Wine growers and slope contractors mow and spray on banks where a tractor can tip and a man on foot tires quickly. They need one tracked, remotely driven slope mower that also carries a vineyard sprayer, bought through farm machinery dealers. One person drives it from a safe distance or sends it along a stored line. He sets the cutting height without walking up to it, and takes the sprayer off for the steepest mowing.

It works outdoors in dust, wet grass and spray chemicals, and is hosed down afterwards. It is used far from mains power. If its main source of power fails, it must still drive itself out of the row. Anyone beside it must be able to stop drive and blades at once.

The maker has sheet-metal, tube, machining, welding and coating shops. Outside firms supply castings, forgings, plastic and rubber mouldings, heat treatment, plating and electronics.

| Target | Value |
|---|---|
| Machines a year | 100 |
| Cutting width | at least 800 mm |
| Cutting height | 40 to 130 mm |
| Blade tip speed | at most 96 m/s |
| Slope, mowing without sprayer | 40° |
| Slope, spraying with full tanks | 25° |
| Drives from level ground onto | 25° without touching |
| Speed on the level | at least 3.5 km/h |
| Spray liquid | 100 l |
| Nozzle pressure | 3 bar |
| Spraying on one fill | at least 30 min |
| Spray heights | 0.8 to 1.5 m |
| Level spray reach from the middle | 1.5 m |
| Mowing without refill or recharge | 1.5 h |
| Driving after main power fails | 100 m |
| Width, length | at most 1.5 m, 2.2 m |
| Mass, tanks empty | at most 450 kg |
| Mean ground pressure, full | at most 20 kPa |

# The design

**What the slopes ask**

I budget 405 kg with empty tanks, 505 kg with 100 l aboard, and 365 kg with the sprayer off. Rolling resistance is taken as a tenth of the load on the ground. Full at 25° the tracks must pull 4,954 N × (0.423 + 0.091) = 2.5 kN. Bare at 40° they need 3,581 N × (0.643 + 0.077) = 2.6 kN. The two cases are nearly equal, so one drive suits both.

**Engine, batteries, or both**

Mowing takes about 13 kW. Batteries alone would need 13 × 1.5 = 19.5 kWh, and there is no mains in the vineyard to refill them. An engine with hydraulic track motors refuels quickly, but stands dead once the engine stops. I choose a petrol engine for the blades and a generator, with electric tracks on a 48 V battery.

The engine's 34 N m at 3,600 rpm is 12.8 kW. Two blades at an assumed 12 N m each take 9 kW, which leaves 3.8 kW for the 3 kW generator. At an assumed 80% efficiency that one takes 3.75 kW, so the blades' torque has to be measured. Four 12 V, 20 Ah batteries hold 0.96 kWh. Driving 100 m on the level takes 495 N × 100 m = 14 Wh. A fifth battery cranks the engine.

**Track drives**

Each side has a 6.4 N m motor on a 30:1 gearbox: 6.37 × 30 × 0.9 = 172 N m. The 12-tooth sprocket has a pitch radius of 115 mm, so the pair pulls 3.0 kN. At 3,000 motor rpm the track runs 12 × 60 mm × 100 a minute = 1.2 m/s.

Spring-applied brakes of 8 N m hold 8 × 30 / 0.115 = 2.1 kN a side, 4.2 kN together, against 2.3 kN for the bare machine at 40°. Downhill the motors feed power back. A 1.2 Ω resistor takes 57² / 1.2 = 2.7 kW of it, so full batteries need not.

Each track is 180 mm wide with 840 mm on the ground. Idlers and rollers run on sealed 6204 bearings inside a folded channel, and an M16 screw tensions the track.

**Two blades between the tracks**

One blade sweeping 800 mm must stay below 96 / 0.4 = 240 rad/s, or 2,290 rpm. It would need a reduction and a deck more than 800 mm long. Two blades of 240 mm radius run at engine speed: 377 rad/s × 0.24 m = 90 m/s. They sit 226 mm either side of the middle and 200 mm apart lengthwise. Their paths overlap by 28 mm while the circles stay 14 mm apart, and they cut 932 mm. The deck's skids then pass the tracks with only 9 mm to spare. Whether side play and bending use that up has to be worked out; 132 mm of cutting width could be given back.

**The engine rides on the deck**

On the frame, the engine's belts would have to follow 120 mm of height travel. I put engine and generator on the deck, so every belt stays in line, and accept the weight on the lift. Four 150 mm arms on two cross shafts carry about 1.2 kN. One self-locking actuator works on a 125 mm crank parallel to the arms, so it feels 1.2 × 150 / 125 = 1.4 kN at every height, against its 6 kN. A 15° slot in that crank lets the deck ride up over a hump by up to 39 mm.

An electric clutch with a brake stops the blades for spraying. Sprung jockeys keep the two cutter belts tight.

**Where 100 litres go**

A single rear tank would hang 100 kg about 400 mm behind the tracks' rear contact: 392 N m that tries to lift the nose. Half of it there gives 196 N m, and 50 kg in front holds back with 50 × 9.81 × 1.03 = 505 N m. So there are two tanks. The front one is filled first and drawn last, and a level switch in the rear sump controls the change-over.

The rear overhang would touch on entering a slope steeper than about 19°. A parallelogram of 190 mm links raises tank, pump and spray bar by 151 mm, which opens that angle to more than 30° and adjusts spray height too.

**The spray bar**

A 25 mm stainless crossbar slides 75 mm in and 143 mm out. The mast turns from upright to level, and its lock collar drops into a drilled seat at either end. The top arm locks in 15° steps. Three nozzles stand at 655, 1,170 and 1,700 mm. Bar, mast and arm are set by hand, since their places change with the job and not within a row.

**Frame and making**

Two 6 mm folded side plates and four 40 × 40 × 3 mm tubes form the frame. The track beams bolt on with M12, so each comes off with its rollers and idler. At 100 a year most metal pieces are laser-cut, folded, sawn or turned, then welded and powder-coated. This asks for open bends, and for vents in closed tubes. The sprayer's carrier is zinc-plated, and its spray bar is stainless.

The spray tanks are rotationally moulded HDPE, which gives a hollow piece with its sump in one shot. Moulded sizes stray, so the front tank's stops and the rear tank's cradles leave room. Idlers are sand-cast in ductile iron and turned. Sprockets are laser-cut 42CrMo4, hardened.

Engine, clutch, generator, gearboxes, motors, actuators, tracks, pump and valves are bought.

**Cables, hoses and stopping**

Drives, fuses and control board sit in a gasketed aluminium box, with cables entering from below through seven M32 glands. Leads to deck and carrier bend with their travel. A single stop button on the left would lie 0.8 m in from the right track's edge, out of easy reach. So there are two, 150 mm either side of the middle on the box's sloping back. Each has two contacts, in series with the other button's: one cuts the relay coils, the other gates the outputs. A coupling on the cage parts the front tank's suction hose.

**Assembly and service**

Weldments are coated first. Gearboxes, motors and track beams go on the frame, then batteries and height shafts. The deck is hung from below and the engine lowered onto it. Clutch and crank pulley go in through a hatch under the deck. Boxes, cage, sprayer and tracks follow. With the sprayer raised and their clamp off, the batteries come out to the rear.

**Check against the brief**

- Volume, 100: the processes suit it, but the shops' hours for two machines a week have to be worked out.
- Cutting width: met, 932 mm. Cutting height: met, 30 to 150 mm.
- Tip speed: met at 3,600 rpm, 90 m/s. The limit is reached at 3,820 rpm, so the governor's no-load speed must be checked.
- Slopes of 40° and 25°: pull is met, 3.0 kN against 2.6 and 2.5. Grip, engine lubrication and tipping are to be tested. Engines of this kind are commonly released for only about 25°, so the maker must allow 40° or another engine be chosen.
- Onto 25° from level: met only with the sprayer raised.
- Speed: met, 4.3 km/h. On a long full-speed climb the motors can draw more than the generator's 3 kW, and the batteries run down, so the controller must limit the climb to what the generator gives.
- Liquid: met, 50 l in each tank. Pressure: the pump is rated 4 bar; 3 bar at the top nozzle is to be tested.
- Spraying time: met on the level, 100 / (3 × 0.8) = 42 min. Across a 30° slope an estimated 12 l stays in the tanks, which still leaves about 37 min.
- Spray heights: met with the sprayer lowered, 0.66 to 1.70 m. Level reach: met, 1.66 m to the last nozzle.
- Mowing time: missed at 40°, otherwise to be tested. About 10 l at an assumed 6 l/h gives 1.7 h. At 40° the pickup draws air with about 1.3 l left across the slope and 4.9 l nose up. That gives 1.45 h and 0.85 h, a miss until the tank gets a weighted pickup on a flexible hose, which follows the fuel.
- Main power failed, 100 m: met with charged batteries. Even up 25° with full tanks it takes 2.5 kN × 100 m, about 70 Wh at the tracks.
- Width: met, 1.35 m with the bar as drawn. Length: met, about 1.94 m.
- Mass: 405 kg is an estimate, to be weighed.
- Ground pressure: met, 4,954 N / 0.302 m² = 16 kPa.
- Stop beside the machine: reach is met from both sides, where a button lies 665 - 150 = 515 mm in from the track's edge. Stopping times are to be tested.
- Dust, spray and hosing down: not shown. Box and track motors are sealed, but actuators, generator, blade clutch, pump and section valve are specified without a protection class, which must be set and tried.
- Sprayer off: four M10 bolts, a plug and the suction coupling part it. The return hose has no coupling yet and needs one.
- Driving and height setting from a distance: receiver and actuator are in the model; the radio's range is to be tested.

Other weak spots: with only the rear tank full the machine is estimated to rear at 36°, so the filling order matters and changes of speed must be gentle. An emergency stop while backing downhill is not, so a level switch halfway up each tank must keep the tracks from starting while the rear one is more than half full and the front one less. Without them the need for a safe stop at any filling is missed. The rear switch's place has to be worked out, since the carrier's rails and the tank's strap lie at about that height. So has its circuit: the four poles of the sprayer's plug are all in use, and a broken lead must not pass for a sprayer that is off. Such a stop must still be tried on 25°, at the worst filling that the switches let through. It has no obstacle sensor or contact strip, so the driver must keep it in sight, and the need to send it along a stored line is missed. For that it needs a contact strip across each end, with the sprayer on or off, that trips the stop circuit, within the 0.26 m of length still free; the speed from which it then stops in time has to be worked out.

You won't find the level switches halfway up the tanks or the contact strips in the model that follows. Both protect people, so no machine should be sold before they are built in and tried.

design.py (build123d, millimetres) builds the pieces and their assembly, and ends with product, the parts list, where each made piece names the folder of its shop programs. Its other words: bodies: what moves as one, the first standing still; joins: how the copies of a body hold; joints: a tree, each at 0 in the pose drawn; stops: copies that meet at the end of a range; loops: pins that close a linkage; couples: gears, screws, belts and cables; rolls: how it runs on the floor; springs: their two ends; cables: drawn only; order: each copy with the way it comes from, and how far; show: about six seconds of the product at work; along: threaded on before the wire is fixed; bends: pressed aside as the other moves; carries: the load of its use; yearly: how many are made in a year; spec: the ratings, loads, sizes and flows of such a product; drives: what moves each axis; tools: tool points with their payload; unit: two parts of one bought reducer or screw. Part 1 of 6:

FILE: design.py
"""Tracked hybrid slope mower with a vineyard sprayer. x runs to the right, y away from the spray bar, z up."""

import functools
import math

from build123d import *


PLATE = 6  # frame, levers and links
EDGE_BREAK, BARE_HOLE = 0.3, 24  # large sheet pieces are brushed where a hand meets them; smaller holes stay as cut
SIDES = (-1, 1)  # left, right

# Running gear
TRACK_X = 575  # the deck's skids pass the tracks with room for the side play of both
TRACK_W = 180
TRACK_PITCH = 60
TRACK_LINKS = 40
CARCASS, LUG_H = 17, 20
SPROCKET_TEETH = 12
SPROCKET_T, SPROCKET_TIP = 20, 123
SPROCKET_BOLT_R, SPROCKET_BOLTS = 48, 6
WHEEL_R = 108  # sprocket root and idler, on which the track's inside lies
PITCH_R = SPROCKET_TEETH * TRACK_PITCH / (2 * math.pi)
AXLE_Y = (TRACK_LINKS - SPROCKET_TEETH) * TRACK_PITCH / 4
AXLE_Z = WHEEL_R + CARCASS + LUG_H
ROLLER_R, ROLLER_W, ROLLER_WAIST, ROLLER_TREAD = 55, 90, 64, 15
ROLLER_YS = (-180, -10, 160)
ROLLER_Z = AXLE_Z - WHEEL_R + ROLLER_R
IDLER_W, IDLER_RIM, IDLER_WEB, IDLER_HUB = 77, 26, 14, 68
IDLER_HOLES, IDLER_HOLE_D, IDLER_HOLE_R = 6, 36, 66
WHEEL_BEARING = (20, 47, 14)  # 6204: bore, outside, width
SEAT_PRESS, SHAFT_PRESS = 0.02, 0.012  # N7 seats of the outer rings; m5 seats of the inner rings that turn
SPACER_L = 5
BEAM_T, BEAM_R, BEAM_TOP, BEAM_BOTTOM = 4, 5, 178, 65
BEAM_PLAY, FORK_PLAY = 0.6, 1  # room for coat and bending; the axles' bolts draw the beam's walls in
BEAM_INSIDE = ROLLER_W + 2 * SPACER_L + BEAM_PLAY
FORK_W = BEAM_INSIDE - FORK_PLAY
BULKHEAD_Y, FORK_Y, TENSION_L = 240, 290, 200  # the screw's head lies in the gap between two rollers
WINDOW_YS, WINDOW_ZS = ((54, 108), (218, 238)), (97, 159)  # at the screw's head and at its lock nut
OUTRIGGER_YS, OUTRIGGER_W, OUTRIGGER_H, OUTRIGGER_Z = (-260, 330), 100, 80, 120
OUTRIGGER_BOLTS = (-22, 22)
HUB_D, HUB_L, HUB_FLANGE_D, HUB_FLANGE_T, HUB_NOSE = 60, 50, 126, 12, 20
HUB_X = TRACK_X - SPROCKET_T / 2 + HUB_NOSE - HUB_L
OUTPUT_D = 30
KEY_W, KEY_H, KEY_L, KEY_SUNK, KEY_ROOM = 8, 7, 40, 4, 3.3  # DIN 6885 A

# Track drives: 172 N m at each sprocket climb 30 degrees with full tanks, and 45 without the sprayer
GEAR_RATIO, INPUT_Y, INPUT_IN = 30, 63, 60
GEARBOX_NECK, GEARBOX_BOLT_R = 80, 57.5
MOTOR_Z, MOTOR_D, MOTOR_L, MOTOR_FLANGE, MOTOR_BOLT, MOTOR_SHAFT = 97, 110, 190, 116, 47, 19

# Frame
FRAME_X = 458  # inner face of a side plate
FRAME_OUT = FRAME_X + PLATE
BEND_R = 8
SHELF_Z, SHELF_X, SHELF_Y = 385, 319, 255
FRAME_TOP = SHELF_Z - PLATE - BEND_R
FRAME_BOTTOM, ARCH_Z = 70, 235
RIB_ZS, RIB_MIDDLE = (FRAME_BOTTOM, 200), -345  # carry the track's pull past the gearbox
RIB_YS, RIB_W, CORNER_L, CORNER_ZS = (-297, 352), 36, 100, (130, 360)  # lead the outriggers' moment into the cross tubes
LASHING_EYES, LASHING_D = ((-525, 215), (440, 240)), 30  # for towing, lifting and lashing down
SHIELD_T, SHIELD_X = 3, 260
CROSS, CROSS_WALL = 40, 3
CROSS_Y, LOW_Z, REAR_LOW_Y = 440, 130, -525
UPPER_Z = FRAME_TOP - CROSS / 2
BEARER, BEARER_X = 30, 200
BATTERY = (77, 181, 167)  # 12 V 20 Ah
BATTERY_XS = [BATTERY[0] * k for k in range(-2, 3)]
BATTERY_Y = REAR_LOW_Y + CROSS / 2 + BATTERY[1] / 2
BATTERY_Z = 126
TERMINAL_X, TERMINAL_Y = 22, -70  # toward the back, where a spanner reaches them
TRAY_T, CLAMP_X, CLAMP_Y = 3, 222, -390
BATTERY_TOP = BATTERY_Z + BATTERY[2]
PAD_W, PAD_T, PAD_GAP, PAD_LS = 20, 6, 4, (360, 150)  # foam, squeezed by a third, takes up the batteries' tolerance
TRAY_X, TRAY_FRONT, CLAMP_Z = BATTERY_XS[-1] + BATTERY[0] / 2 + PAD_GAP, BATTERY_Y + BATTERY[1] / 2 + PAD_GAP, BATTERY_TOP + PAD_GAP
PAD_Z = BATTERY_Z + TRAY_T + PAD_W / 2

# Cage
TUBE_D, TUBE_WALL, TUBE_R, NOTCH_D = 30, 2, 60, 30.2
NOTCH_SHORT = 7  # a notched end stops so far short of the axis of the tube that it meets
RAIL_X, RAIL_Z = 295, 665
HOOP_X, HOOP_Y = 467, 215
ROOF_X, ROOF_Z, ROOF_YS = 205, 765, (-10, 180)
BRACE_Y = 360
FOOT_BOLTS = (35, 57)

# Boxes
SKIN = 2
BOX_X, BOX_REAR, BOX_FRONT, BOX_TOP, BOX_SLOPE = 255, -490, -245, 670, 70
BOX_Z = FRAME_TOP + BEARER
BOX_Y = (BOX_REAR + BOX_FRONT) / 2
BOX_LIP, BOX_RIM, BOX_BOLT_YS = 24, 32, (-385, -295)
GASKET_W, GASKET_T, GASKET_GAP = 10, 5, 3.5  # the heads of the cover's nuts set the gap
COVER_SCREW_EDGE, COVER_SCREW_X, COVER_SCREW_Y, COVER_SCREW_Z, COVER_NUT_D, COVER_NUT_L = 14, 80, -400, 575, 9, 18
STOP_X = 150  # a stop button lies so far either side of the middle, within reach from both sides
ANTENNA = (170, -335)
ISOLATOR, SECOND_POLE = (-330, 600), 22
DRIVE = (-365, 500)  # y, z of a motor drive on each side wall
UNIT_SCREW = 30  # half the distance between the two screws of an electrical unit
REAR_UNITS = {"Navigation unit": (-145, -435), "Radio receiver": (-55, -435), "Main fuse": (35, -435), "Contactor": (135, -435)}
FRONT_UNITS = {"Brake chopper": (-135, -295), "Voltage converter": (-5, -295), "Fuse block": (125, -315), "Battery sensor": (125, -270)}
UNITS = REAR_UNITS | FRONT_UNITS
# The brake resistor takes the 2.1 kW of a laden descent of 30 degrees at full speed; its fan holds the air to 30 K over the day's
RESISTOR, RESISTOR_W, RESISTOR_H, RESISTOR_FOOT, RESISTOR_FAN = (-365, 490), 120, 200, 25, 38  # x, z of its middle, and its sizes
RESISTOR_SCREWS = [(u, v) for u in (-42, 42) for v in (-75, 35)]
GLANDS = [(52 * k, -365) for k in range(-3, 4)]
GLAND_D, GLAND_HOLE = 32, 32.3
BOARD, BOARD_AT = (240, 100), (-40, 570)  # x, z: it stands on the box's front wall
BOARD_HOLES = [(x, y) for x in (-115, 0, 115) for y in (-45, 45)]
STANDOFF_L, BOARD_T, PLUG_ROW, PLUG_H = 12, 1.6, 41, 12
LOWER_PLUGS = {"socket": -95, "ignition": -58, "contactor": -44, "clutch": -30, "starter": 12, "height": 36, "lift": 69}  # x on the board
UPPER_PLUGS = {"supply": -95, "stop": -65, "receiver": -46, "navigation": -27, "chopper": -12, "left": 30, "right": 76}
SIDE_BOX_IN, SIDE_BOX_OUT, SIDE_BOX_Y, SIDE_BOX_H, SIDE_BOX_R = 315, 462, 190, 250, 35
SIDE_BOX_W = SIDE_BOX_OUT - SIDE_BOX_IN
TOOLBOX_BOLTS = [(x, y) for x in (-350, -425) for y in (-120, 120)]
KNOB_Y, KNOB_Z = SIDE_BOX_Y - 15, 120
HANDLE_X, HANDLE_Y, HANDLE_SCREW = -372, 60, 38
SOCKET, TOOLBOX_GLAND = (-378, 510), (-100, 590)
FUEL_W, FUEL_Y, FUEL_H, FUEL_NECK = 140, 180, 235, (8, -100)
FUEL_STOPS = [(SHELF_X - PLATE, 0), (FRAME_OUT, -90), (FRAME_OUT, 90)]  # keep the tank on its shelf across a slope
FUEL_STRAP_X, FUEL_STRAP_W, FUEL_BOLT_Y = 350, 30, 209
LINING_W, LINING_T, LINING_GAP = 25, 10, 7  # foam under the strap takes up the tank's tolerance and swelling

# Deck, drawn at its greatest cutting height
BLADE_Z, BLADE_T, BLADE_W, BLADE_R, BLADE_BOLT = 150, 5, 60, 240, 26
BLADE_TIP, EDGE_FROM, EDGE_ANGLE = BLADE_R - 2, 100, 30
ENGINE_Y, ENGINE_Z, ENGINE_BOLT_R = 40, 390, 127
ROTOR_X, ROTOR_Y = 226, 100
ROTOR_C = math.hypot(ROTOR_X, ROTOR_Y)
DECK_TURN = -math.degrees(math.atan2(ROTOR_Y, ROTOR_X))
DECK_T, DECK_Z, SKIRT_R = 4, 215, BLADE_R + 4
SKIRT_Z = BLADE_Z - 5  # the steel reaches below the blades all round
SKID_D, SKID_R, SKID_LEAD = 10, SKIRT_R + 1, 40  # a round bar under each end of the skirt slides over the ground
FLAP_T, FLAP_Z, FLAP_FOOT, FLAP_BOLTS = 5, 192, 128, (-137, 0, 137)
SPINDLE_BEARING = (30, 62, 16)  # 6206, with C3 clearance because both rings are pressed
HOUSING_Z, HOUSING_L, HOUSING_D, HOUSING_FLANGE, HOUSING_BOLT_R = 170, 100, 80, 136, 55
PULLEY_Z, PULLEY_L, PULLEY_BORE = HOUSING_Z + HOUSING_L, 52, 25
BELT_W, BELT_H, BELT_TOP, BELT_ANGLE, GROOVE_DEEP = 13, 8, 3.3, 38, 12  # section A
GROOVE_AT, RIM_W = 15, 20  # the groove lies so far from the nearer end of a pulley
BELT_ZS = (PULLEY_Z + GROOVE_AT, PULLEY_Z + PULLEY_L - GROOVE_AT)
CUTTER_PITCH_D, CRANK_PITCH_D, GENERATOR_PITCH_D = 118, 125, 90  # the cutter's pulleys leave 15 to the fences, for the belts to pass
JOCKEY_D, JOCKEY_W, JOCKEY_AT = 100, 20, (113, 56)
JOCKEY_TAKE_UP, JOCKEY_STOP_AT = 13, 96  # this swing takes up 3.7 % of the belt, and ends at a stop so far along the arm
JOCKEY_PIVOT, JOCKEY_TAIL, JOCKEY_ARM_Z, JOCKEY_SWING = (233, 100), 70, 250, 11.5  # the swing slackens the belt, and ends at the fence
JOCKEY_BOSS_D, JOCKEY_BOSS_L, JOCKEY_PLAY, JOCKEY_NOSE = 30, 44, 0.5, 16
SPRING_D, SPRING_WIRE, SPRING_COILS, SPRING_FREE, SPRING_L, SPRING_EYE, SPRING_WAY = 32, 3.5, 18, 116, 192, 6, 4  # pulls with 280 N, and with 220 N at the stop
CRANK_D, CRANK_OUT, CRANK_KEY, CRANK_THREAD, CRANK_PITCH = 28.575, 109, 6.35, 11.11, 1.27  # SAE J609: 1-1/8 x 4-5/16 inch, 1/4 key, 7/16-20 UNF
CRANK_SHOULDER_Z, SHORT_PULLEY_L = ENGINE_Z - 6, 24
CLUTCH_PIN_R, CLUTCH_PIN_D, CLUTCH_PIN_L, CLUTCH_FLOAT, CLUTCH_LEAD_R = 84, 12, 45, 1.5, 165  # pin and lead lie inside the generator belt's loop
HATCH, HATCH_T, HATCH_BOLT_R, HATCH_OPENING_R = 224, 3, 100, 78
GENERATOR_C, GENERATOR_WAY, GENERATOR_EAR, GENERATOR_SHAFT = 278, 212, 85, 17
CLUTCH_WAY = 218  # of the clutch's tab, which passes the left jockey on its way in
GENERATOR_BELT_Z = CRANK_SHOULDER_Z - SHORT_PULLEY_L / 2
BRIDGE_X, BRIDGE_Y, BRIDGE_SHORT = 145, 171, 60  # from the crankshaft to the ends and the inside of a leg, and to the end beside the generator
FENCE_X, FENCE_Y, FENCE_LAP, FENCE_Z = 303, BRIDGE_Y + PLATE, 15, ENGINE_Z - PLATE  # inner faces, lap on the bridge's legs, top
WING_YS = (-238, -40)  # the bridge's wing, which carries the generator and roofs its belt
GUARD_T, GUARD_TAB, GUARD_SCREW_X, GUARD_SCREW_YS = 3, 24, FENCE_X - 14, {-1: (-20, 158), 1: (-158, 95)}

# Cutting height
HEIGHT_TRAVEL, ARM_L, CRANK_L = 120, 150, 66
SHAFT_YS, SHAFT_Z, SHAFT_D, SHAFT_WALL, SHAFT_L = (-270, 250), 275, 30, 5, 896
ARM_ANGLE = math.degrees(math.asin(HEIGHT_TRAVEL / 2 / ARM_L))
HANGER_YS = [y + ARM_L * math.cos(math.radians(ARM_ANGLE)) for y in SHAFT_YS]
HANGER_Z = SHAFT_Z + HEIGHT_TRAVEL / 2
TIE_Z = SHAFT_Z + CRANK_L
HANGER_X, TIE_X = 324, 411  # the faces on which the pivots' sleeves seat
RAIL_LAND, RAIL_TOE = 8, 10  # deck plate beside a rail, for its weld; a rail's foot ends so far ahead of its front eye
PIVOT_D, PIVOT_L, PIVOT_BORE, PIVOT_BUSH, PIVOT_HOLE = 16, 12, 10.2, 18, 10.5
PIVOT_GAP, PIVOT_FLANGE = 3.5, 1  # the bush's flange lies in the gap between link and anchor
SHIM_T, SHIM_PLAY = 2, 0.5  # each shim ring is chosen from 0 to 4 thick, to take up what the weldments stray
SHAFT_BUSH = (20, 23, 21.5, 30, 1.5)  # bore, outside, length, flange, its thickness
ACTUATOR_DEAD, ACTUATOR_PIN, CLEVIS_FORK, CLEVIS_SLOT = 170, 10.2, 56, 7.2  # pin to pin is ACTUATOR_DEAD and the stroke, drawn in
HEIGHT_STROKE, HEIGHT_X = 100, -SHIELD_X - PLATE / 2
ACTUATOR_CRANK_L = ARM_L * HEIGHT_STROKE / HEIGHT_TRAVEL  # parallel to the arms: the deck's 1.2 kN pull the actuator with 1.4 kN at every height
FLOAT_ANGLE = 15  # of the slot in the actuator's crank: the deck can ride up 40, or until its rails meet the front shaft

# Lift, drawn at its lowest
LIFT_Y, LIFT_ZS, LINK_L = -490, (410, 575), 190
LINK_DOWN, LINK_SWING = 12, 48
POST_BOLT_ZS = (298, 351)
TORQUE_D, TORQUE_AT = 40, 55
TORQUE_WALL = 5  # the ram bears on the tube's middle, and bends it
LIFT_STROKE, LIFT_BASE = 100, (-594, LOW_Z)
LIFT_PIN_R, LIFT_PIN_DOWN = 130, 5  # the swing takes the actuator's whole stroke, so its end switches stop the lift
CHEEK_X = FRAME_OUT - 2 * PIVOT_GAP - PLATE  # outer face of the carrier
CHEEK_Y = LIFT_Y - LINK_L * math.cos(math.radians(LINK_DOWN))
CHEEK_ZS = [z - LINK_L * math.sin(math.radians(LINK_DOWN)) for z in LIFT_ZS]

# Sprayer
TANK_WALL, TANK_EDGE = 5, 25
TANK_X, TANK_Y, TANK_DEEP, TANK_Z, TANK_H, TANK_ARCH = 440, -820, 160, 240, 460, 44
NECK_D, NECK_H, NECK_PITCH, LID_D = 95, 35, 6, 135
RETURN_X, RETURN_H, VALVE_X, FITTING_HOLE = 160, 16, -150, 20
# Each tank drains to a sump in the middle of its floor. Half length, half width, depth at the ends and in the middle
REAR_SUMP, FRONT_SUMP = (200, 40, 20, 40), (175, 70, 25, 60)
SUMP_FLAT, SUMP_EDGE, SUMP_FITTING = 52, 10, 22  # half the level bottom; two fittings stand so far from its middle
FRONT_RISE = 35  # of the front tank's floor outside its bearers
FRONT_TANK = (700, 300, 290)
FRONT_TANK_Y, FRONT_TANK_Z = CROSS_Y + CROSS / 2 + FRONT_TANK[1] / 2, FRAME_TOP - CROSS
FRONT_FITTINGS, FRONT_STRAP_Y = ((0, -25), (280, -40)), 95  # suction, return
FRONT_NECK_X, FRONT_DRAIN_Y, RETURN_DIP = 130, 25, 240
COUPLING_Y, COUPLING_L, COUPLING_D, HOSE_OFF = -90, 90, 26, 27  # on the left rail; the hose runs so far outside and above it
FRONT_TANK_PLAY, CRADLE_PLAY = (4, 5), 3  # moulded tanks stray by 1 %: room at each end and in front of the one, and behind the other
FRONT_STOP_Y, SIDE_STOP_X = FRONT_TANK_Y + FRONT_TANK[1] / 2 + FRONT_TANK_PLAY[1], FRONT_TANK[0] / 2 + FRONT_TANK_PLAY[0]
STRAP_W, STRAP_T, STRAP_Z = 22, 2, 495
CRADLE_X, CRADLE_W, CRADLE_T = 280, 30, 5
CARRIER_Z, REAR_RAIL_W = 450, 50
FRONT_RAIL_Y = TANK_Y + TANK_DEEP / 2 + CRADLE_T + BEARER / 2
CARRIER_REAR = TANK_Y - TANK_DEEP / 2 - CRADLE_PLAY - CRADLE_T - REAR_RAIL_W
SHELF_T, PUMP_SHELF_Z, PUMP_Y = 3, 470, -1008
PUMP_X, STRAINER_X, GAUGE_X, REGULATOR_X = -243, -60, -158, 42
PUMP_SCREWS = [(x, y) for x in (-45, 45) for y in (-26, 26)]
STRAINER_SCREWS, VALVE_SCREW_XS = (-24, 24), (-132, -14, 10)
BAR, SLEEVE, BAR_WALL = 25, 30, 2
BAR_Y, BAR_Z, BAR_LEFT, BAR_RIGHT = CARRIER_REAR + SLEEVE / 2, CARRIER_Z + SLEEVE, -520, 560
SLEEVE_X, SLEEVE_L, BAR_STOP_X = 320, 60, -500
GUSSET_T, GUSSET_LEFT = 10, 425
COLLAR_D, COLLAR_L, COLLAR_T, COLLAR_BORE, SEAT_D, SEAT_DEEP = 12, 4, 2, 8.1, 12.2, 4.5  # locks the mast upright and level
INDEX_R, INDEX_HOLE, INDEX_NUT_D, INDEX_NUT_L, INDEX_NUT_HEAD = 57, 6.3, 9, 11, 1.5  # the screw that enters the disc's notches
HINGE_D, HINGE_HOLE, CLAMP_HOLE, HINGE_PLAY, WING_L = 10, 10.2, 8.2, 0.2, 16
MAST_X, MAST_PIVOT_Z, MAST_FOOT, MAST_TOP, SOCKET_TOP, MAST_SLOT_R = 545, 580, 510, 1545, 687, 45
MAST_Y = BAR_Y - BAR / 2 + SLEEVE / 2
DISC_X, DISC_Z, DISC_R, DISC_T, DISC_NOTCHES, DISC_SLOT_R = 502, 1165, 64, 5, 24, 36
TOP_ARM_Y, TOP_ARM_FOOT, TOP_ARM_TOP = MAST_Y + BAR + DISC_T, DISC_Z - 52, 1755
PIPE_D, PIPE_WALL, PIPE_OFF, BRACKET_T = 18, 1.5, 70, 3
WET_PIPE, TOP_PIPE = (620, 1240), (1625, 1765)
BRACKET_ZS, TOP_BRACKET_Z = (SOCKET_TOP, 1040), 1735
NOZZLE_ZS = (655, 1170, 1700)

# Fasteners. Thread: pitch, across flats, head height, flange diameter, clearance hole.
THREADS = {6: (1, 10, 6.6, 14.2, 6.6), 8: (1.25, 13, 8.1, 18, 9), 10: (1.5, 15, 9.2, 22.3, 11), 12: (1.75, 16, 11.5, 26.6, 13.5)}
CLEAR = {5: 5.5, **{d: row[4] for d, row in THREADS.items()}}
CLINCH_HOLE, STANDOFF_HOLE, RIVET_NUT_D, RIVET_NUT_L = 8.75, 4.2, 11, 13
WELD_NUTS = {8: (14, 6.5, 10.5, 0.9), 12: (19, 10, 14.8, 1.4)}  # DIN 929: across flats, height, the hole for its collar, the collar's height
WELD_HOLE = {d: row[2] for d, row in WELD_NUTS.items()}

X, Y, Z = Vector(1, 0, 0), Vector(0, 1, 0), Vector(0, 0, 1)
UP = (Align.CENTER, Align.CENTER, Align.MIN)


# ---------------------------------------------------------------- features


def polar(r, degrees):
    return r * math.cos(math.radians(degrees)), r * math.sin(math.radians(degrees))


def circle_of(r, count, first=0):
    return [polar(r, first + 360 * k / count) for k in range(count)]


def facing(point, way, across=None):
    """A place whose z axis points along way."""
    way = Vector(way)
    return Plane(point, x_dir=across or (Y if abs(way.X) > 0.9 else X), z_dir=way).location


def outline(corners, plane=Plane.XY):
    """A polygon through corners (u, v) or (u, v, radius)."""
    with BuildSketch() as shape:
        Polygon(*[c[:2] for c in corners], align=None)
        for u, v, r in (c for c in corners if len(c) == 3):
            fillet(shape.vertices().sort_by_distance((u, v, 0))[0], r)
    return plane * shape.sketch


def plate(plane, corners, thick, mode=Mode.ADD):
    extrude(outline(corners, plane), thick, dir=plane.z_dir, mode=mode)


def holes(plane, points, d, deep=PLATE):
    """Holes that run from the plane along its normal."""
    with Locations(*[plane.location * Pos(*p) for p in points]):
        Cylinder(d / 2, deep, align=UP, mode=Mode.SUBTRACT)


def fold(start, end, inside, thick, r, angle=90):
    """Bends a sheet along an edge of its inner face, toward inside. Gives the flange's inner plane: x along the edge, y away from the bend."""
    start, end, inside = Vector(start), Vector(end), Vector(inside)
    along = (end - start).normalized()
    axis = Axis(start + inside * r, -along)
    revolve(Face(Wire.make_polygon([start, end, end - inside * thick, start - inside * thick])), axis, angle)
    out = -inside.rotate(Axis((0, 0, 0), -along), angle)
    return Plane(start + (inside + out) * r, x_dir=along, z_dir=out)


def tab(plane, wide, long, thick, r=3):
    plate(plane, [(0, 0), (wide, 0), (wide, long, r), (0, long, r)], thick)


def break_edges(sheet, thick):
    """Chamfers the cut edges on both faces of a sheet piece, round its bends too."""
    beside, chamfers = {}, []
    for face in sheet.faces():
        for edge in face.edges():
            beside.setdefault(edge, []).append(face)
    for edge, faces in beside.items():
        at = edge @ 0
        u, v = faces[0].normal_at(at), faces[-1].normal_at(at)
        square, across = abs(u.dot(v)) < 0.1, abs(edge.length - thick) < 0.001
        if square and not across and not (edge.is_closed and 2 * edge.radius < BARE_HOLE):
            section = Face(Wire.make_polygon([at + corner * EDGE_BREAK for corner in (u - v * 2, u + v, v - u * 2)]))
            chamfers.append(Solid.sweep(section, Wire([edge]), is_frenet=True))
    add(chamfers, mode=Mode.SUBTRACT)


def turned(profile):
    """Revolves a profile of (radius, z) about the z axis."""
    revolve(outline(profile, Plane.XZ), Axis.Z)


def rod(start, end, d, mode=Mode.ADD):
    with Locations(facing(start, Vector(end) - Vector(start), None if abs((Vector(end) - Vector(start)).normalized().dot(X)) in (0, 1) else Z)):
        Cylinder(d / 2, (Vector(end) - Vector(start)).length, align=UP, mode=mode)


def block(low, high, r=0, axis=Axis.Z, mode=Mode.ADD):
    shape = Pos(low) * Box(*(Vector(high) - Vector(low)), align=Align.MIN, mode=Mode.PRIVATE)
    add(shape.fillet(r, shape.edges().filter_by(axis)) if r else shape, mode=mode)


def box_section(w, h, wall, long):
    """Hollow section along z, from 0."""
    with BuildSketch() as section:
        RectangleRounded(w, h, 1.5 * wall)
        RectangleRounded(w - 2 * wall, h - 2 * wall, 0.5 * wall, mode=Mode.SUBTRACT)
    extrude(section.sketch, long)


def keyway(bore, wide, room, long):
    block((0, -wide / 2, 0), (bore / 2 + room, wide / 2, long), mode=Mode.SUBTRACT)


def key_seat(d, z):
    """Seat of a DIN 6885 key on the +x side of a shaft along z."""
    with BuildSketch(Plane.YZ.offset(d / 2 - KEY_SUNK)) as seat:
        with Locations((0, z)):
            SlotOverall(KEY_L, KEY_W, rotation=90)
    extrude(seat.sketch, KEY_SUNK, mode=Mode.SUBTRACT)


def lever(ends, radii, bores):
    """A flat lever in the y-z plane, PLATE thick from x = 0, drawn round its eyes."""
    (a, b), (ra, rb) = map(Vector, ends), radii
    way = math.degrees(math.atan2(b.Y - a.Y, b.X - a.X))
    lean = math.degrees(math.acos((ra - rb) / (b - a).length))
    with BuildSketch(Plane.YZ) as shape:
        Polygon(*[tuple(c + Vector(polar(r, way + s * lean)))[:2] for c, r, s in ((a, ra, -1), (b, rb, -1), (b, rb, 1), (a, ra, 1))], align=None)
        for centre, r in zip(ends, radii):
            with Locations(centre):
                Circle(r)
    extrude(shape.sketch, PLATE, dir=X)
    for centre, d in zip(ends, bores):
        holes(Plane.YZ, [centre], d)


# ---------------------------------------------------------------- running gear


def track_station(run):
    """The place on the track's inner face at so many millimetres along its cords: y along the track, z outward."""
    arc, straight = math.pi * PITCH_R, 2 * AXLE_Y
    half, run = divmod(run, arc + straight)
    if run <= arc:
        place = Pos(0, -AXLE_Y, 0) * Rot(180 - math.degrees(run / PITCH_R), 0, 0)
    else:
        place = Pos(0, run - arc - AXLE_Y, 0)
    return Rot(180 * half, 0, 0) * place * Pos(0, 0, WHEEL_R)


def make_track():
    """Rubber track: two staggered rows of lugs, a hole for each sprocket tooth, and guide horns on the steel links."""
    stations = [k * TRACK_PITCH for k in range(TRACK_LINKS)]
    edge = TRACK_W / 2
    with BuildPart() as lug:
        extrude(outline([(15, -20), (42, -20), (52, -12), (edge - 1, -12), (edge - 1, 18), (15, 18)], Plane.XY.offset(CARCASS - 3)), LUG_H + 3, taper=10)
    with BuildPart() as horns:
        for side in SIDES:
            plate(Plane.YZ.offset(side * 21 - 6), [(-13, 2), (-6, -20), (6, -20), (13, 2)], 12)
    with BuildPart() as track:
        with BuildSketch(Plane.YZ):
            SlotCenterToCenter(2 * AXLE_Y, 2 * (WHEEL_R + CARCASS))
            SlotCenterToCenter(2 * AXLE_Y, 2 * WHEEL_R, mode=Mode.SUBTRACT)
        extrude(amount=edge, both=True)
        with Locations(*[track_station(s) for s in stations], *[track_station(s + TRACK_PITCH / 2) * Rot(0, 0, 180) for s in stations]):
            add(lug.part)
        with Locations(*[track_station(s + TRACK_PITCH / 2) for s in stations]):
            add(horns.part)
        with Locations(*[track_station(s) for s in stations]):
            Box(SPROCKET_T + 6, 34, 2 * CARCASS + 2, mode=Mode.SUBTRACT)
        with BuildSketch(Plane.YZ):
            SlotCenterToCenter(2 * AXLE_Y, 2 * AXLE_Z + 0.02)
        extrude(amount=TRACK_W, both=True, mode=Mode.INTERSECT)
    return track.part


def make_sprocket():
    with BuildPart() as sprocket:
        with BuildSketch() as teeth:
            Circle(WHEEL_R)
            with PolarLocations(0, SPROCKET_TEETH):
                add(outline([(WHEEL_R - 4, -12), (SPROCKET_TIP, -6, 4), (SPROCKET_TIP, 6, 4), (WHEEL_R - 4, 12)]))
            fillet([v for v in teeth.vertices() if abs(Vector(v).length - WHEEL_R) < 0.01], 2)
            Circle(HUB_D / 2 + 0.3, mode=Mode.SUBTRACT)
            with PolarLocations(80, SPROCKET_BOLTS, 30):
                Circle(13, mode=Mode.SUBTRACT)  # lets mud out
        extrude(amount=SPROCKET_T)
        holes(Plane.XY, circle_of(SPROCKET_BOLT_R, SPROCKET_BOLTS), CLEAR[10], SPROCKET_T)
    return sprocket.part


def make_sprocket_hub(keyed=True):
    bore, r, seat = OUTPUT_D / 2, HUB_D / 2, HUB_L - HUB_NOSE
    rim, back = HUB_FLANGE_D / 2, HUB_L - HUB_NOSE - HUB_FLANGE_T
    with BuildPart() as hub:
        turned([(bore + 1, 0), (r - 1, 0), (r, 1), (r, back), (rim, back), (rim, seat), (r, seat), (r, HUB_L - 1), (r - 1, HUB_L), (bore + 0.5, HUB_L), (bore, HUB_L - 0.5), (bore, 1)])
        if keyed:
            keyway(OUTPUT_D, KEY_W, KEY_ROOM, HUB_L)
            holes(Plane.XY.offset(back), circle_of(SPROCKET_BOLT_R, SPROCKET_BOLTS), 10, HUB_FLANGE_T)
    return hub.part


def bearing_seats(bearing, low, high):
    """Profile, from the top down, of a bore with a bearing seat at each end."""
    r, wide = (bearing[1] - SEAT_PRESS) / 2, bearing[2]
    return [(r + 0.5, high), (r, high - 0.5), (r, high - wide), (r - 3, high - wide), (r - 3, low + wide), (r, low + wide), (r, low + 0.5), (r + 0.5, low)]


def make_roller():
    """The waist clears the guide horns; a 6204 sits in each tread."""
    end, tread, waist = ROLLER_W / 2, ROLLER_W / 2 - ROLLER_TREAD, ROLLER_WAIST / 2
    half = [(waist, tread), (ROLLER_R, tread), (ROLLER_R, end - 2), (ROLLER_R - 2, end)]
    with BuildPart() as roller:
        turned([*[(r, -z) for r, z in half[::-1]], *half, *bearing_seats(WHEEL_BEARING, -end, end)])
    return roller.part


def make_idler(stock=0):
    """The rim runs between the guide horns. With stock, the casting: solid in the hub, and so much over on tread and hub faces."""
    end, rim, web, hub, tread = IDLER_W / 2 + stock, IDLER_RIM / 2, IDLER_WEB / 2, IDLER_HUB / 2, WHEEL_R + stock
    half = [(tread, rim - 3 - stock), (WHEEL_R - 3, rim), (WHEEL_R - 13, rim, 2), (WHEEL_R - 16, web, 3), (hub + 2, web, 6), (hub, end)]
    middle = [(tread + 0.3, 0)] if stock else []
    with BuildPart() as idler:
        turned([*[(r, -z, *blend) for r, z, *blend in half[::-1]], *middle, *half, *([(0, end), (0, -end)] if stock else bearing_seats(WHEEL_BEARING, -end, end))])
        with PolarLocations(IDLER_HOLE_R, IDLER_HOLES, 30), Locations(Plane.XY, -Plane.XY):
            Cone(IDLER_HOLE_D / 2, IDLER_HOLE_D / 2 + 0.5, rim, align=UP, mode=Mode.SUBTRACT)
    return idler.part


AXLE_D, AXLE_THREAD, AXLE_DRILL = 25, 25, 31


def tapped_end(d, thread, drill, z, way):
    """A blind tapped hole on the z axis, from the face at z into the piece."""
    core = (d - THREADS[d][0]) / 2
    revolve(outline([(0, z), (d / 2, z), (d / 2, z + way * thread), (core, z + way * thread), (core, z + way * drill), (0, z + way * (drill + core * 0.6))], Plane.XZ), Axis.Z, mode=Mode.SUBTRACT)


def make_axle(wheel):
    end, shoulder, r = wheel / 2 + SPACER_L, wheel / 2 - WHEEL_BEARING[2], WHEEL_BEARING[0] / 2
    half = [(AXLE_D / 2, shoulder), (r, shoulder), (r, end - 1), (r - 0.5, end), (0, end)]
    with BuildPart() as axle:
        turned([*[(u, -z) for u, z in half[::-1]], *half])
        for side in SIDES:
            tapped_end(12, AXLE_THREAD, AXLE_DRILL, side * end, -side)
    return axle.part


def make_roller_axle():
    return make_axle(ROLLER_W)


def make_idler_axle():
    return make_axle(IDLER_W)


def make_sleeve(bore, d, long):
    with BuildPart() as sleeve:
        Cylinder(d / 2, long, align=UP)
        Cylinder(bore / 2, long, align=UP, mode=Mode.SUBTRACT)
    return sleeve.part


def make_axle_spacer():
    return make_sleeve(WHEEL_BEARING[0] + 0.2, 26, SPACER_L)


def make_track_beam(brushed=True):
    """Inverted channel. Its walls run on as guides for the idler's fork; the windows are for the spanners that tension the track."""
    flat, under, rear, front = BEAM_INSIDE / 2 - BEAM_R, BEAM_TOP - BEAM_T, -280, FORK_Y
    top = under - BEAM_R
    wall = [(rear - 40, BEAM_BOTTOM, 8), (385, BEAM_BOTTOM, 20), (AXLE_Y + 50, 120, 15), (AXLE_Y + 50, top, 15), (rear - 40, top, 8)]
    with BuildPart() as beam:
        block((-flat, rear, under), (flat, front, BEAM_TOP))
        fold((flat, front, under), (flat, rear, under), -Z, BEAM_T, BEAM_R)
        fold((-flat, rear, under), (-flat, front, under), -Z, BEAM_T, BEAM_R)
        for x in (-BEAM_INSIDE / 2 - BEAM_T, BEAM_INSIDE / 2):
            side = Plane.YZ.offset(x)
            plate(side, wall, BEAM_T)
            holes(side, [(y, ROLLER_Z) for y in ROLLER_YS], CLEAR[12], BEAM_T)
            for start, end in WINDOW_YS:
                block((x, start, WINDOW_ZS[0]), (x + BEAM_T, end, WINDOW_ZS[1]), 8, Axis.X, Mode.SUBTRACT)
            with BuildSketch(side):
                with Locations((AXLE_Y - 3, AXLE_Z)):
                    SlotCenterToCenter(36, CLEAR[12])
            extrude(amount=BEAM_T, mode=Mode.SUBTRACT)
        if brushed:
            break_edges(beam.part, BEAM_T)
    return beam.part


def make_bulkhead():
    half, top = BEAM_INSIDE / 2, BEAM_TOP - BEAM_T - AXLE_Z
    with BuildPart() as bulkhead:
        plate(Plane.XZ, [(-half, -35), (half, -35), (half, top - 6), (half - 6, top), (6 - half, top), (-half, top - 6)], -PLATE)
        holes(Plane.XZ.offset(-PLATE), [(0, 0)], 17.5)
    return bulkhead.part


def make_channel(wide, high, leg):
    """A U of PLATE, its back on y = 0 and its legs toward +y."""
    flat = wide / 2 - PLATE - BEND_R
    with BuildPart() as channel:
        block((-flat, 0, -high / 2), (flat, PLATE, high / 2))
        for side in SIDES:
            flange = fold((side * flat, PLATE, side * high / 2), (side * flat, PLATE, -side * high / 2), Y, PLATE, BEND_R)
            long = leg - PLATE - BEND_R
            plate(flange, [(0, 0), (high, 0), (high, long), (0, long)], PLATE)
    return channel.part


FORK_H, FORK_LEG = 45, AXLE_Y - FORK_Y + 20


def make_idler_fork():
    with BuildPart() as fork:
        add(make_channel(FORK_W, FORK_H, FORK_LEG))
        holes(Plane.YZ.offset(-FORK_W / 2), [(AXLE_Y - FORK_Y, 0)], CLEAR[12], FORK_W)
    return fork.part


def make_outrigger():
    with BuildPart() as outrigger:
        add(make_channel(OUTRIGGER_W, OUTRIGGER_H, TRACK_X - BEAM_INSIDE / 2 - BEAM_T - FRAME_OUT))
        holes(Plane.XZ.offset(-PLATE), [(0, z) for z in OUTRIGGER_BOLTS], WELD_HOLE[12])
    return outrigger.part


# ---------------------------------------------------------------- track drives, bought

GEARBOX_BOLTS = circle_of(GEARBOX_BOLT_R, 4, 45)
MOTOR_BOLTS = [(u * MOTOR_BOLT, v * MOTOR_BOLT) for u in SIDES for v in SIDES]
MOTOR_SOCKET_X, MOTOR_SOCKETS = 72, ((88, 22), (113, 16))  # height and diameter: power; Hall sensors and brake
OUTPUT_SHOULDER, OUTPUT_END = HUB_X - FRAME_X, HUB_X + HUB_L - 2 - FRAME_X


def make_gearbox(side):
    """Size 063 hypoid gearbox for that side: the flange on x = 0, the output along x, the motor's face on top."""
    with BuildPart() as case:
        block((-108, -68, -68), (-12, 68, 68), 26, Axis.X)
        for y in range(-36, 37, 18):
            block((-114, y - 2, -50), (-108, y + 2, 50))  # cooling ribs
        rod((-12, 0, 0), (0, 0, 0), 140)
        rod((0, 0, 0), (OUTPUT_SHOULDER - 5, 0, 0), GEARBOX_NECK)
        rod((-INPUT_IN, INPUT_Y, -68), (-INPUT_IN, INPUT_Y, MOTOR_Z), 72)
        block((-INPUT_IN - MOTOR_FLANGE / 2, INPUT_Y - MOTOR_FLANGE / 2, MOTOR_Z - 16), (-INPUT_IN + MOTOR_FLANGE / 2, INPUT_Y + MOTOR_FLANGE / 2, MOTOR_Z), 10)
        rod((-100, 0, 0), (OUTPUT_SHOULDER, 0, 0), 40.1, Mode.SUBTRACT)
        rod((-INPUT_IN - 14.1, 0, 0), (-INPUT_IN + 14.1, 0, 0), 100, Mode.SUBTRACT)
        rod((-INPUT_IN, INPUT_Y, -55.1), (-INPUT_IN, INPUT_Y, MOTOR_Z), 28.1, Mode.SUBTRACT)
        rod((-INPUT_IN, INPUT_Y, 54.9), (-INPUT_IN, INPUT_Y, 70.1), 40.1, Mode.SUBTRACT)
        holes(Plane.YZ.offset(-18), GEARBOX_BOLTS, 8, 18)
        holes(Plane.XY.offset(MOTOR_Z - 16), [(u - INPUT_IN, v + INPUT_Y) for u, v in MOTOR_BOLTS], 8, 16)
        holes(Plane.XY.offset(MOTOR_Z - 4), [(-INPUT_IN, INPUT_Y)], 70, 4)
        if side < 0:
            mirror(about=Plane.YZ, mode=Mode.REPLACE)
    return case.part


def make_gearbox_output():
    r = OUTPUT_D / 2 - 0.01
    with BuildPart() as shaft:
        turned([(0, -99), (20, -99), (20, -INPUT_IN - 14), (48.5, -INPUT_IN - 14), (48.5, -INPUT_IN + 14), (20, -INPUT_IN + 14), (20, OUTPUT_SHOULDER), (r, OUTPUT_SHOULDER), (r, OUTPUT_END - 1), (r - 1, OUTPUT_END), (0, OUTPUT_END)])
        key_seat(OUTPUT_D, (OUTPUT_SHOULDER + OUTPUT_END) / 2)
        holes(Plane.XY.offset(OUTPUT_END - 26), [(0, 0)], 12, 26)
    return shaft.part


def make_gearbox_input():
    with BuildPart() as pinion:
        rod((0, 0, -55 - MOTOR_Z), (0, 0, -5), 28)
        rod((0, 0, 55 - MOTOR_Z), (0, 0, 70 - MOTOR_Z), 40)  # its bearing
        rod((0, 0, -43), (0, 0, 0), MOTOR_SHAFT + 0.04, Mode.SUBTRACT)
        block((0, -3, -43), (MOTOR_SHAFT / 2 + 2.8, 3, 0), mode=Mode.SUBTRACT)
    return pinion.part


def make_motor_stator():
    with BuildPart() as motor:
        rod((0, 0, 0), (0, 0, MOTOR_L), MOTOR_D)
        with PolarLocations(MOTOR_D / 2, 24), Locations((0, 0, 24)):
            Box(10, 7, MOTOR_L - 40, align=UP, mode=Mode.SUBTRACT)  # between the fins
        block((-MOTOR_FLANGE / 2, -MOTOR_FLANGE / 2, 0), (MOTOR_FLANGE / 2, MOTOR_FLANGE / 2, 12), 10)
        rod((0, 0, -3), (0, 0, 0), 69.96)
        for z, d in MOTOR_SOCKETS:
            rod((40, 0, z), (MOTOR_SOCKET_X, 0, z), d)
        holes(Plane.XY, MOTOR_BOLTS, CLEAR[8], 12)
        rod((0, 0, 20), (0, 0, MOTOR_L - 20), 57, Mode.SUBTRACT)
        rod((0, 0, -3), (0, 0, MOTOR_L), MOTOR_SHAFT + 0.1, Mode.SUBTRACT)
    return motor.part


def make_motor_rotor():
    with BuildPart() as rotor:
        rod((0, 0, -40), (0, 0, MOTOR_L + 20), MOTOR_SHAFT)
        rod((0, 0, 20.1), (0, 0, MOTOR_L - 20.1), 56)
        block((0, -3, -37), (MOTOR_SHAFT / 2 + 2.5, 3, -8))  # its key
    return rotor.part


def make_motor_brake():
    bore = MOTOR_SHAFT / 2 + 0.1
    with BuildPart() as brake:
        turned([(bore, 0), (51.5, 0), (51.5, 9), (48, 9), (48, 14), (51.5, 14), (51.5, 43, 4), (0, 43), (0, 22), (bore, 22)])
        revolve(outline([(51, 18), (55, 18), (55, 32), (51, 32)], Plane.XZ), Axis.Z, 180)  # yoke, lever and knob of the hand release
        rod((0, 53, 25), (0, 80, 25), 8)
        rod((0, 80, 25), (0, 100, 25), 18)
    return brake.part


# ---------------------------------------------------------------- frame


def make_side_plate(side, brushed=True):
    """The web's inner face is x = 0. The arch clears the deck; the top is folded in as a shelf."""
    under, reach = SHELF_Z - PLATE, FRAME_X - SHELF_X - BEND_R
    rear, front = REAR_LOW_Y - 30, CROSS_Y + 30
    web = [(rear, FRAME_BOTTOM, 25), (-190, FRAME_BOTTOM, 15), (-160, ARCH_Z, 15), (255, ARCH_Z, 15), (272, FRAME_BOTTOM, 6), (front, FRAME_BOTTOM, 25), (front, FRAME_TOP, 5), (LIFT_Y - 10, FRAME_TOP, 15), (rear, 290, 25)]
    shelf_holes = [(HOOP_X - u, s * HOOP_Y) for u in FOOT_BOLTS for s in SIDES]
    shelf_holes += [(-x, y) for x, y in TOOLBOX_BOLTS] if side < 0 else [(FUEL_STRAP_X, s * FUEL_BOLT_Y) for s in SIDES]
    with BuildPart() as wall:
        plate(Plane.YZ, web, PLATE)
        tab(fold((0, -SHELF_Y, FRAME_TOP), (0, SHELF_Y, FRAME_TOP), -X, PLATE, BEND_R), 2 * SHELF_Y, reach, PLATE, 15)
        holes(Plane.XY.offset(under), [(x - FRAME_X, y) for x, y in shelf_holes], WELD_HOLE[8])
        holes(Plane.YZ, [(-AXLE_Y, AXLE_Z)], GEARBOX_NECK + 0.4)
        holes(Plane.YZ, [(u - AXLE_Y, v + AXLE_Z) for u, v in GEARBOX_BOLTS], CLEAR[8])
        holes(Plane.YZ, [(y, OUTRIGGER_Z + z) for y in OUTRIGGER_YS for z in OUTRIGGER_BOLTS] + [(y, SHAFT_Z) for y in SHAFT_YS], CLEAR[12])
        holes(Plane.YZ, [(LIFT_Y, z) for z in POST_BOLT_ZS], CLEAR[12])
        holes(Plane.YZ, [(y, TIE_Z) for y in SHAFT_YS] + [(y, HANGER_Z) for y in HANGER_YS], 26)  # for the socket that turns the pivots' bolts
        holes(Plane.YZ, [(y, z) for y, z in CROSS_TUBES], 8)  # vents
        holes(Plane.YZ, LASHING_EYES, LASHING_D)
        if brushed:
            break_edges(wall.part, PLATE)
        if side < 0:
            mirror(about=Plane.YZ, mode=Mode.REPLACE)
    return wall.part


CROSS_TUBES = [(-CROSS_Y, UPPER_Z), (CROSS_Y, UPPER_Z), (REAR_LOW_Y, LOW_Z), (CROSS_Y, LOW_Z)]
RAIL_BOLT_XS = [s * (RAIL_X + u) for s in SIDES for u in FOOT_BOLTS]


def make_tube(w, h, wall, long, drilled=(), d=CLEAR[8], deep=None):
    """Hollow section along z from 0, with holes from the +y side at the drilled heights: right through, or so deep."""
    with BuildPart() as tube:
        box_section(w, h, wall, long)
        if drilled:
            holes(Plane.XZ.offset(-h / 2), [(0, z) for z in drilled], d, deep or h)
    return tube.part


def make_drive_rib():
    """Welded edgewise to the side plate's outside, inside the track's loop; x points away from the plate."""
    with BuildPart() as rib:
        plate(Plane.XY, [(0, -140), (12, -140, 4), (45, -100, 20), (45, 100, 20), (12, 140, 4), (0, 140)], PLATE)
    return rib.part


def make_upright_rib():
    """Welded edgewise to the side plate's inside, beside each outrigger."""
    high = FRAME_TOP - FRAME_BOTTOM
    with BuildPart() as rib:
        plate(Plane.XY, [(0, 0), (RIB_W, 0, 15), (RIB_W, high - 80, 20), (12, high, 4), (0, high)], PLATE)
    return rib.part


def make_corner_gusset():
    """Lies flat between the side plate (x = 0), a front cross tube (y = 0) and the upright rib."""
    span = CROSS_Y - CROSS / 2 - RIB_YS[1] - PLATE
    with BuildPart() as gusset:
        plate(Plane.XY, [(8, 0), (CORNER_L, 0), (CORNER_L, 8, 4), (RIB_W, span, 4), (0, span), (0, 8)], PLATE)
    return gusset.part


def make_heat_shield(brushed=True):
    """Stands between the silencer and the front tank."""
    with BuildPart() as shield:
        plate(Plane.XZ, [(-SHIELD_X, 4, 4), (SHIELD_X, 4, 4), (SHIELD_X, 275, 30), (-SHIELD_X, 275, 30)], SHIELD_T)
        if brushed:
            break_edges(shield.part, SHIELD_T)
    return shield.part


def make_resistor_bracket():
    """Stands on the upper corner gusset. The origin is in front of the resistor's middle."""
    foot, low, top = CORNER_ZS[1] + PLATE / 2 - RESISTOR[1], RESISTOR_SCREWS[0][1] - 15, RESISTOR_SCREWS[-1][1] + 15
    half, left, right = RESISTOR_W / 2 - 4, 10 - FRAME_X - RESISTOR[0], CORNER_L - 15 - FRAME_X - RESISTOR[0]
    with BuildPart() as bracket:
        plate(Plane.XZ, [(left, foot), (right, foot), (right, foot + 8), (half, low, 10), (half, top, 10), (-half, top, 10), (left, low, 20)], PLATE)
        holes(Plane.XZ, RESISTOR_SCREWS, CLEAR[6])
    return bracket.part


def make_upper_cross_tube():
    return make_tube(CROSS, CROSS, CROSS_WALL, 2 * FRAME_X, [FRAME_X + x for x in RAIL_BOLT_XS], RIVET_NUT_D, CROSS_WALL)


def make_lower_cross_tube():
    return make_tube(CROSS, CROSS, CROSS_WALL, 2 * FRAME_X)


BOX_BEARER_FROM = -CROSS_Y - CROSS / 2


def make_box_bearer():
    return make_tube(BEARER, BEARER, BAR_WALL, BOX_FRONT - 15 - BOX_BEARER_FROM, [y - BOX_BEARER_FROM for y in BOX_BOLT_YS], RIVET_NUT_D, BAR_WALL)


def make_tank_bearer():
    return make_tube(BEARER, BEARER, BAR_WALL, FRONT_STOP_Y - CROSS_Y + CROSS / 2)


def make_tank_stop():
    with BuildPart() as stop:
        plate(Plane.XZ, [(-20, -BEARER - 5, 4), (20, -BEARER - 5, 4), (20, 55, 12), (-20, 55, 12)], -PLATE)
    return stop.part


def make_lift_lug():
    """Its eye is the origin; the foot is welded to the rear cross tube."""
    reach = REAR_LOW_Y - CROSS / 2 - LIFT_BASE[0]
    with BuildPart() as lug:
        plate(Plane.YZ, [(-13, -14, 12), (reach, -17), (reach, 17), (reach - 8, 17, 3), (-13, 14, 12)], PLATE)
        holes(Plane.YZ, [(0, 0)], ACTUATOR_PIN)
    return lug.part


def make_height_lug():
    """A post on the front cross tube, braced by the heat shield. The height actuator hangs from its eye, the origin."""
    tube, seat = CROSS_Y - CROSS / 2 - HEIGHT_BASE.Y, FRAME_TOP - HEIGHT_BASE.Z
    rear, front, heel = tube - 22, tube + CROSS - 8, seat - CROSS + 5
    with BuildPart() as lug:
        plate(Plane.YZ, [(-14, -14, 12), (rear, -22, 10), (rear, heel, 10), (tube, heel), (tube, seat), (front, seat), (front, seat + 60, 40), (tube + 14, 20, 25), (-14, 14, 12)], PLATE)
        holes(Plane.YZ, [(0, 0)], ACTUATOR_PIN)
    return lug.part

def make_battery_tray(brushed=True):
    """Hangs from the upper cross tube and butts on the lower one. Its front shields the batteries from the deck.
    With the lift raised and the clamp off, they come out to the rear, over the lower tube."""
    rear, front, flat = REAR_LOW_Y + CROSS / 2, TRAY_FRONT - TRAY_T, TRAY_X - TRAY_T
    low, ear = BATTERY_Z + TRAY_T, CLAMP_Z - 2 * TRAY_T
    hang, tube = FRAME_TOP - CROSS, -CROSS_Y + CROSS / 2 - 4
    wall = [(rear, low), (front, low), (front, low + 25, 5), (CLAMP_Y + 20, ear - 25, 5), (CLAMP_Y + 20, ear), (CLAMP_Y - 20, ear), (CLAMP_Y - 20, ear - 8, 3), (tube, ear - 8, 3), (tube, hang), (tube - 32, hang), (rear, LOW_Z + 17)]
    with BuildPart() as tray:
        block((-flat, rear, BATTERY_Z - TRAY_T), (flat, front, BATTERY_Z))
        holes(Plane.XY.offset(BATTERY_Z - TRAY_T), [(x, BATTERY_Y) for x in BATTERY_XS], 30, TRAY_T)  # drains
        tab(fold((flat - 8, front, BATTERY_Z), (8 - flat, front, BATTERY_Z), Z, TRAY_T, TRAY_T), 2 * flat - 16, CLAMP_Z - low, TRAY_T)
        for side in SIDES:
            fold(*[(side * flat, y, BATTERY_Z) for y in (rear, front)[::side]], Z, TRAY_T, TRAY_T)
            plate(Plane.YZ.offset(side * TRAY_X), wall, side * TRAY_T)
            tab(fold(*[(side * (TRAY_X + TRAY_T), CLAMP_Y - s * side * 20, ear) for s in SIDES], X * side, TRAY_T, TRAY_T), 40, 35, TRAY_T)
            holes(Plane.XY.offset(CLAMP_Z - TRAY_T), [(side * CLAMP_X, CLAMP_Y)], WELD_HOLE[8], TRAY_T)
        if brushed:
            break_edges(tray.part, TRAY_T)
    return tray.part


def make_battery_clamp():
    with BuildPart() as clamp:
        block((-CLAMP_X - 14, -15, 0), (CLAMP_X + 14, 15, PLATE), 5)
        holes(Plane.XY, [(s * CLAMP_X, 0) for s in SIDES], CLEAR[8])
    return clamp.part


# ---------------------------------------------------------------- cage

ROOF_SLOPE = math.degrees(math.atan2(ROOF_Z - RAIL_Z, RAIL_X - ROOF_X))
NOTCH_U, NOTCH_V = polar(NOTCH_SHORT, ROOF_SLOPE)
RAIL_FOOT, HOOP_FOOT = FRAME_TOP + PLATE - RAIL_Z, SHELF_Z + PLATE - RAIL_Z
# Centre lines (x, z), measured from the rails' height
RAIL_LINE = [(-CROSS_Y, RAIL_FOOT), (-CROSS_Y, 0), (CROSS_Y, 0), (CROSS_Y, RAIL_FOOT)]
HOOP_LINE = [(RAIL_X + NOTCH_SHORT, 0), (HOOP_X, 0), (HOOP_X, HOOP_FOOT)]
ROOF_LINE = [(NOTCH_U - RAIL_X, NOTCH_V), (-ROOF_X, ROOF_Z - RAIL_Z), (ROOF_X, ROOF_Z - RAIL_Z), (RAIL_X - NOTCH_U, NOTCH_V)]
BRACE_LINE = [(NOTCH_SHORT - RAIL_X, 0), (RAIL_X - NOTCH_SHORT, 0)]
BUMPER_X, BUMPER_L = SIDE_STOP_X + PLATE + TUBE_D / 2, FRONT_STOP_Y + PLATE + TUBE_D / 2 - CROSS_Y - CROSS / 2
BUMPER_LINE = [(-BUMPER_X, 0), (-BUMPER_X, BUMPER_L), (BUMPER_X, BUMPER_L), (BUMPER_X, 0)]


def make_cage_tube(line, notches=()):
    points = [Vector(x, 0, z) for x, z in line]
    with BuildPart() as tube:
        with BuildLine() as path:
            FilletPolyline(*points, radius=TUBE_R) if len(points) > 2 else Line(*points)
        with BuildSketch(Plane(points[0], x_dir=Y, z_dir=points[1] - points[0])):
            Circle(TUBE_D / 2)
            Circle(TUBE_D / 2 - TUBE_WALL, mode=Mode.SUBTRACT)
        sweep(path=path.line)
        for x in notches:
            rod((x, -TUBE_D, 0), (x, TUBE_D, 0), NOTCH_D, Mode.SUBTRACT)
    return tube.part


def make_cage_rail():
    return make_cage_tube(RAIL_LINE)


def make_side_hoop():
    return make_cage_tube(HOOP_LINE, [RAIL_X])


def make_roof_hoop():
    return make_cage_tube(ROOF_LINE, [-RAIL_X, RAIL_X])


def make_cage_brace():
    return make_cage_tube(BRACE_LINE, [-RAIL_X, RAIL_X])


def make_bumper():
    """Lies level round the front tank, and carries its side stops."""
    return make_cage_tube(BUMPER_LINE)


def make_cage_foot():
    with BuildPart() as foot:
        block((-20, -20, 0), (FOOT_BOLTS[1] + 14, 20, PLATE), 8)
        holes(Plane.XY, [(u, 0) for u in FOOT_BOLTS], CLEAR[8])
        holes(Plane.XY, [(0, 0)], 8)  # drains the tube
    return foot.part


# ---------------------------------------------------------------- boxes

BOX_H, BOX_HALF = BOX_TOP - BOX_Z, (BOX_FRONT - BOX_REAR) / 2
SLOPE = Plane((0, -BOX_HALF + BOX_SLOPE / 2, BOX_H - BOX_SLOPE / 2), x_dir=X, z_dir=(0, -1, 1))  # outside of the cover's sloping back
SHELL_IN = SKIN + GASKET_GAP  # from the cover's outside to the shell's
COVER_R, SHELL_FRONT = SHELL_IN + 3 * SKIN, BOX_HALF - 2 * SKIN
COVER_SCREW_XS = [s * x for s in SIDES for x in (COVER_SCREW_X, BOX_X - COVER_SCREW_EDGE)]
TOP_SCREWS = [(x, SHELL_FRONT - COVER_SCREW_EDGE) for x in COVER_SCREW_XS] + [(x, COVER_SCREW_Y - BOX_Y) for x in COVER_SCREW_XS[1::2]]
BACK_SCREWS = [(x, COVER_SCREW_EDGE) for x in COVER_SCREW_XS] + [(x, COVER_SCREW_Z - BOX_Z) for x in COVER_SCREW_XS[1::2]]


def hood_line(inset, low, front):
    """Corners (y, z) of the box's back, slope and top, so far inside the cover's outer face."""
    lean, r = inset * math.tan(math.radians(22.5)), COVER_R - inset
    return [(inset - BOX_HALF, low), (inset - BOX_HALF, BOX_H - BOX_SLOPE - lean, r), (BOX_SLOPE - BOX_HALF + lean, BOX_H - inset, r), (front, BOX_H - inset)]


def hood(inset, thick, margin=0, front=SHELL_FRONT):
    """A layer over back, slope and top, that stops a margin short of their edges."""
    outer, inner = (hood_line(inset + t, margin, front - margin) for t in (0, thick))
    plate(Plane.YZ.offset(margin - BOX_X), outer + inner[::-1], 2 * (BOX_X - margin))
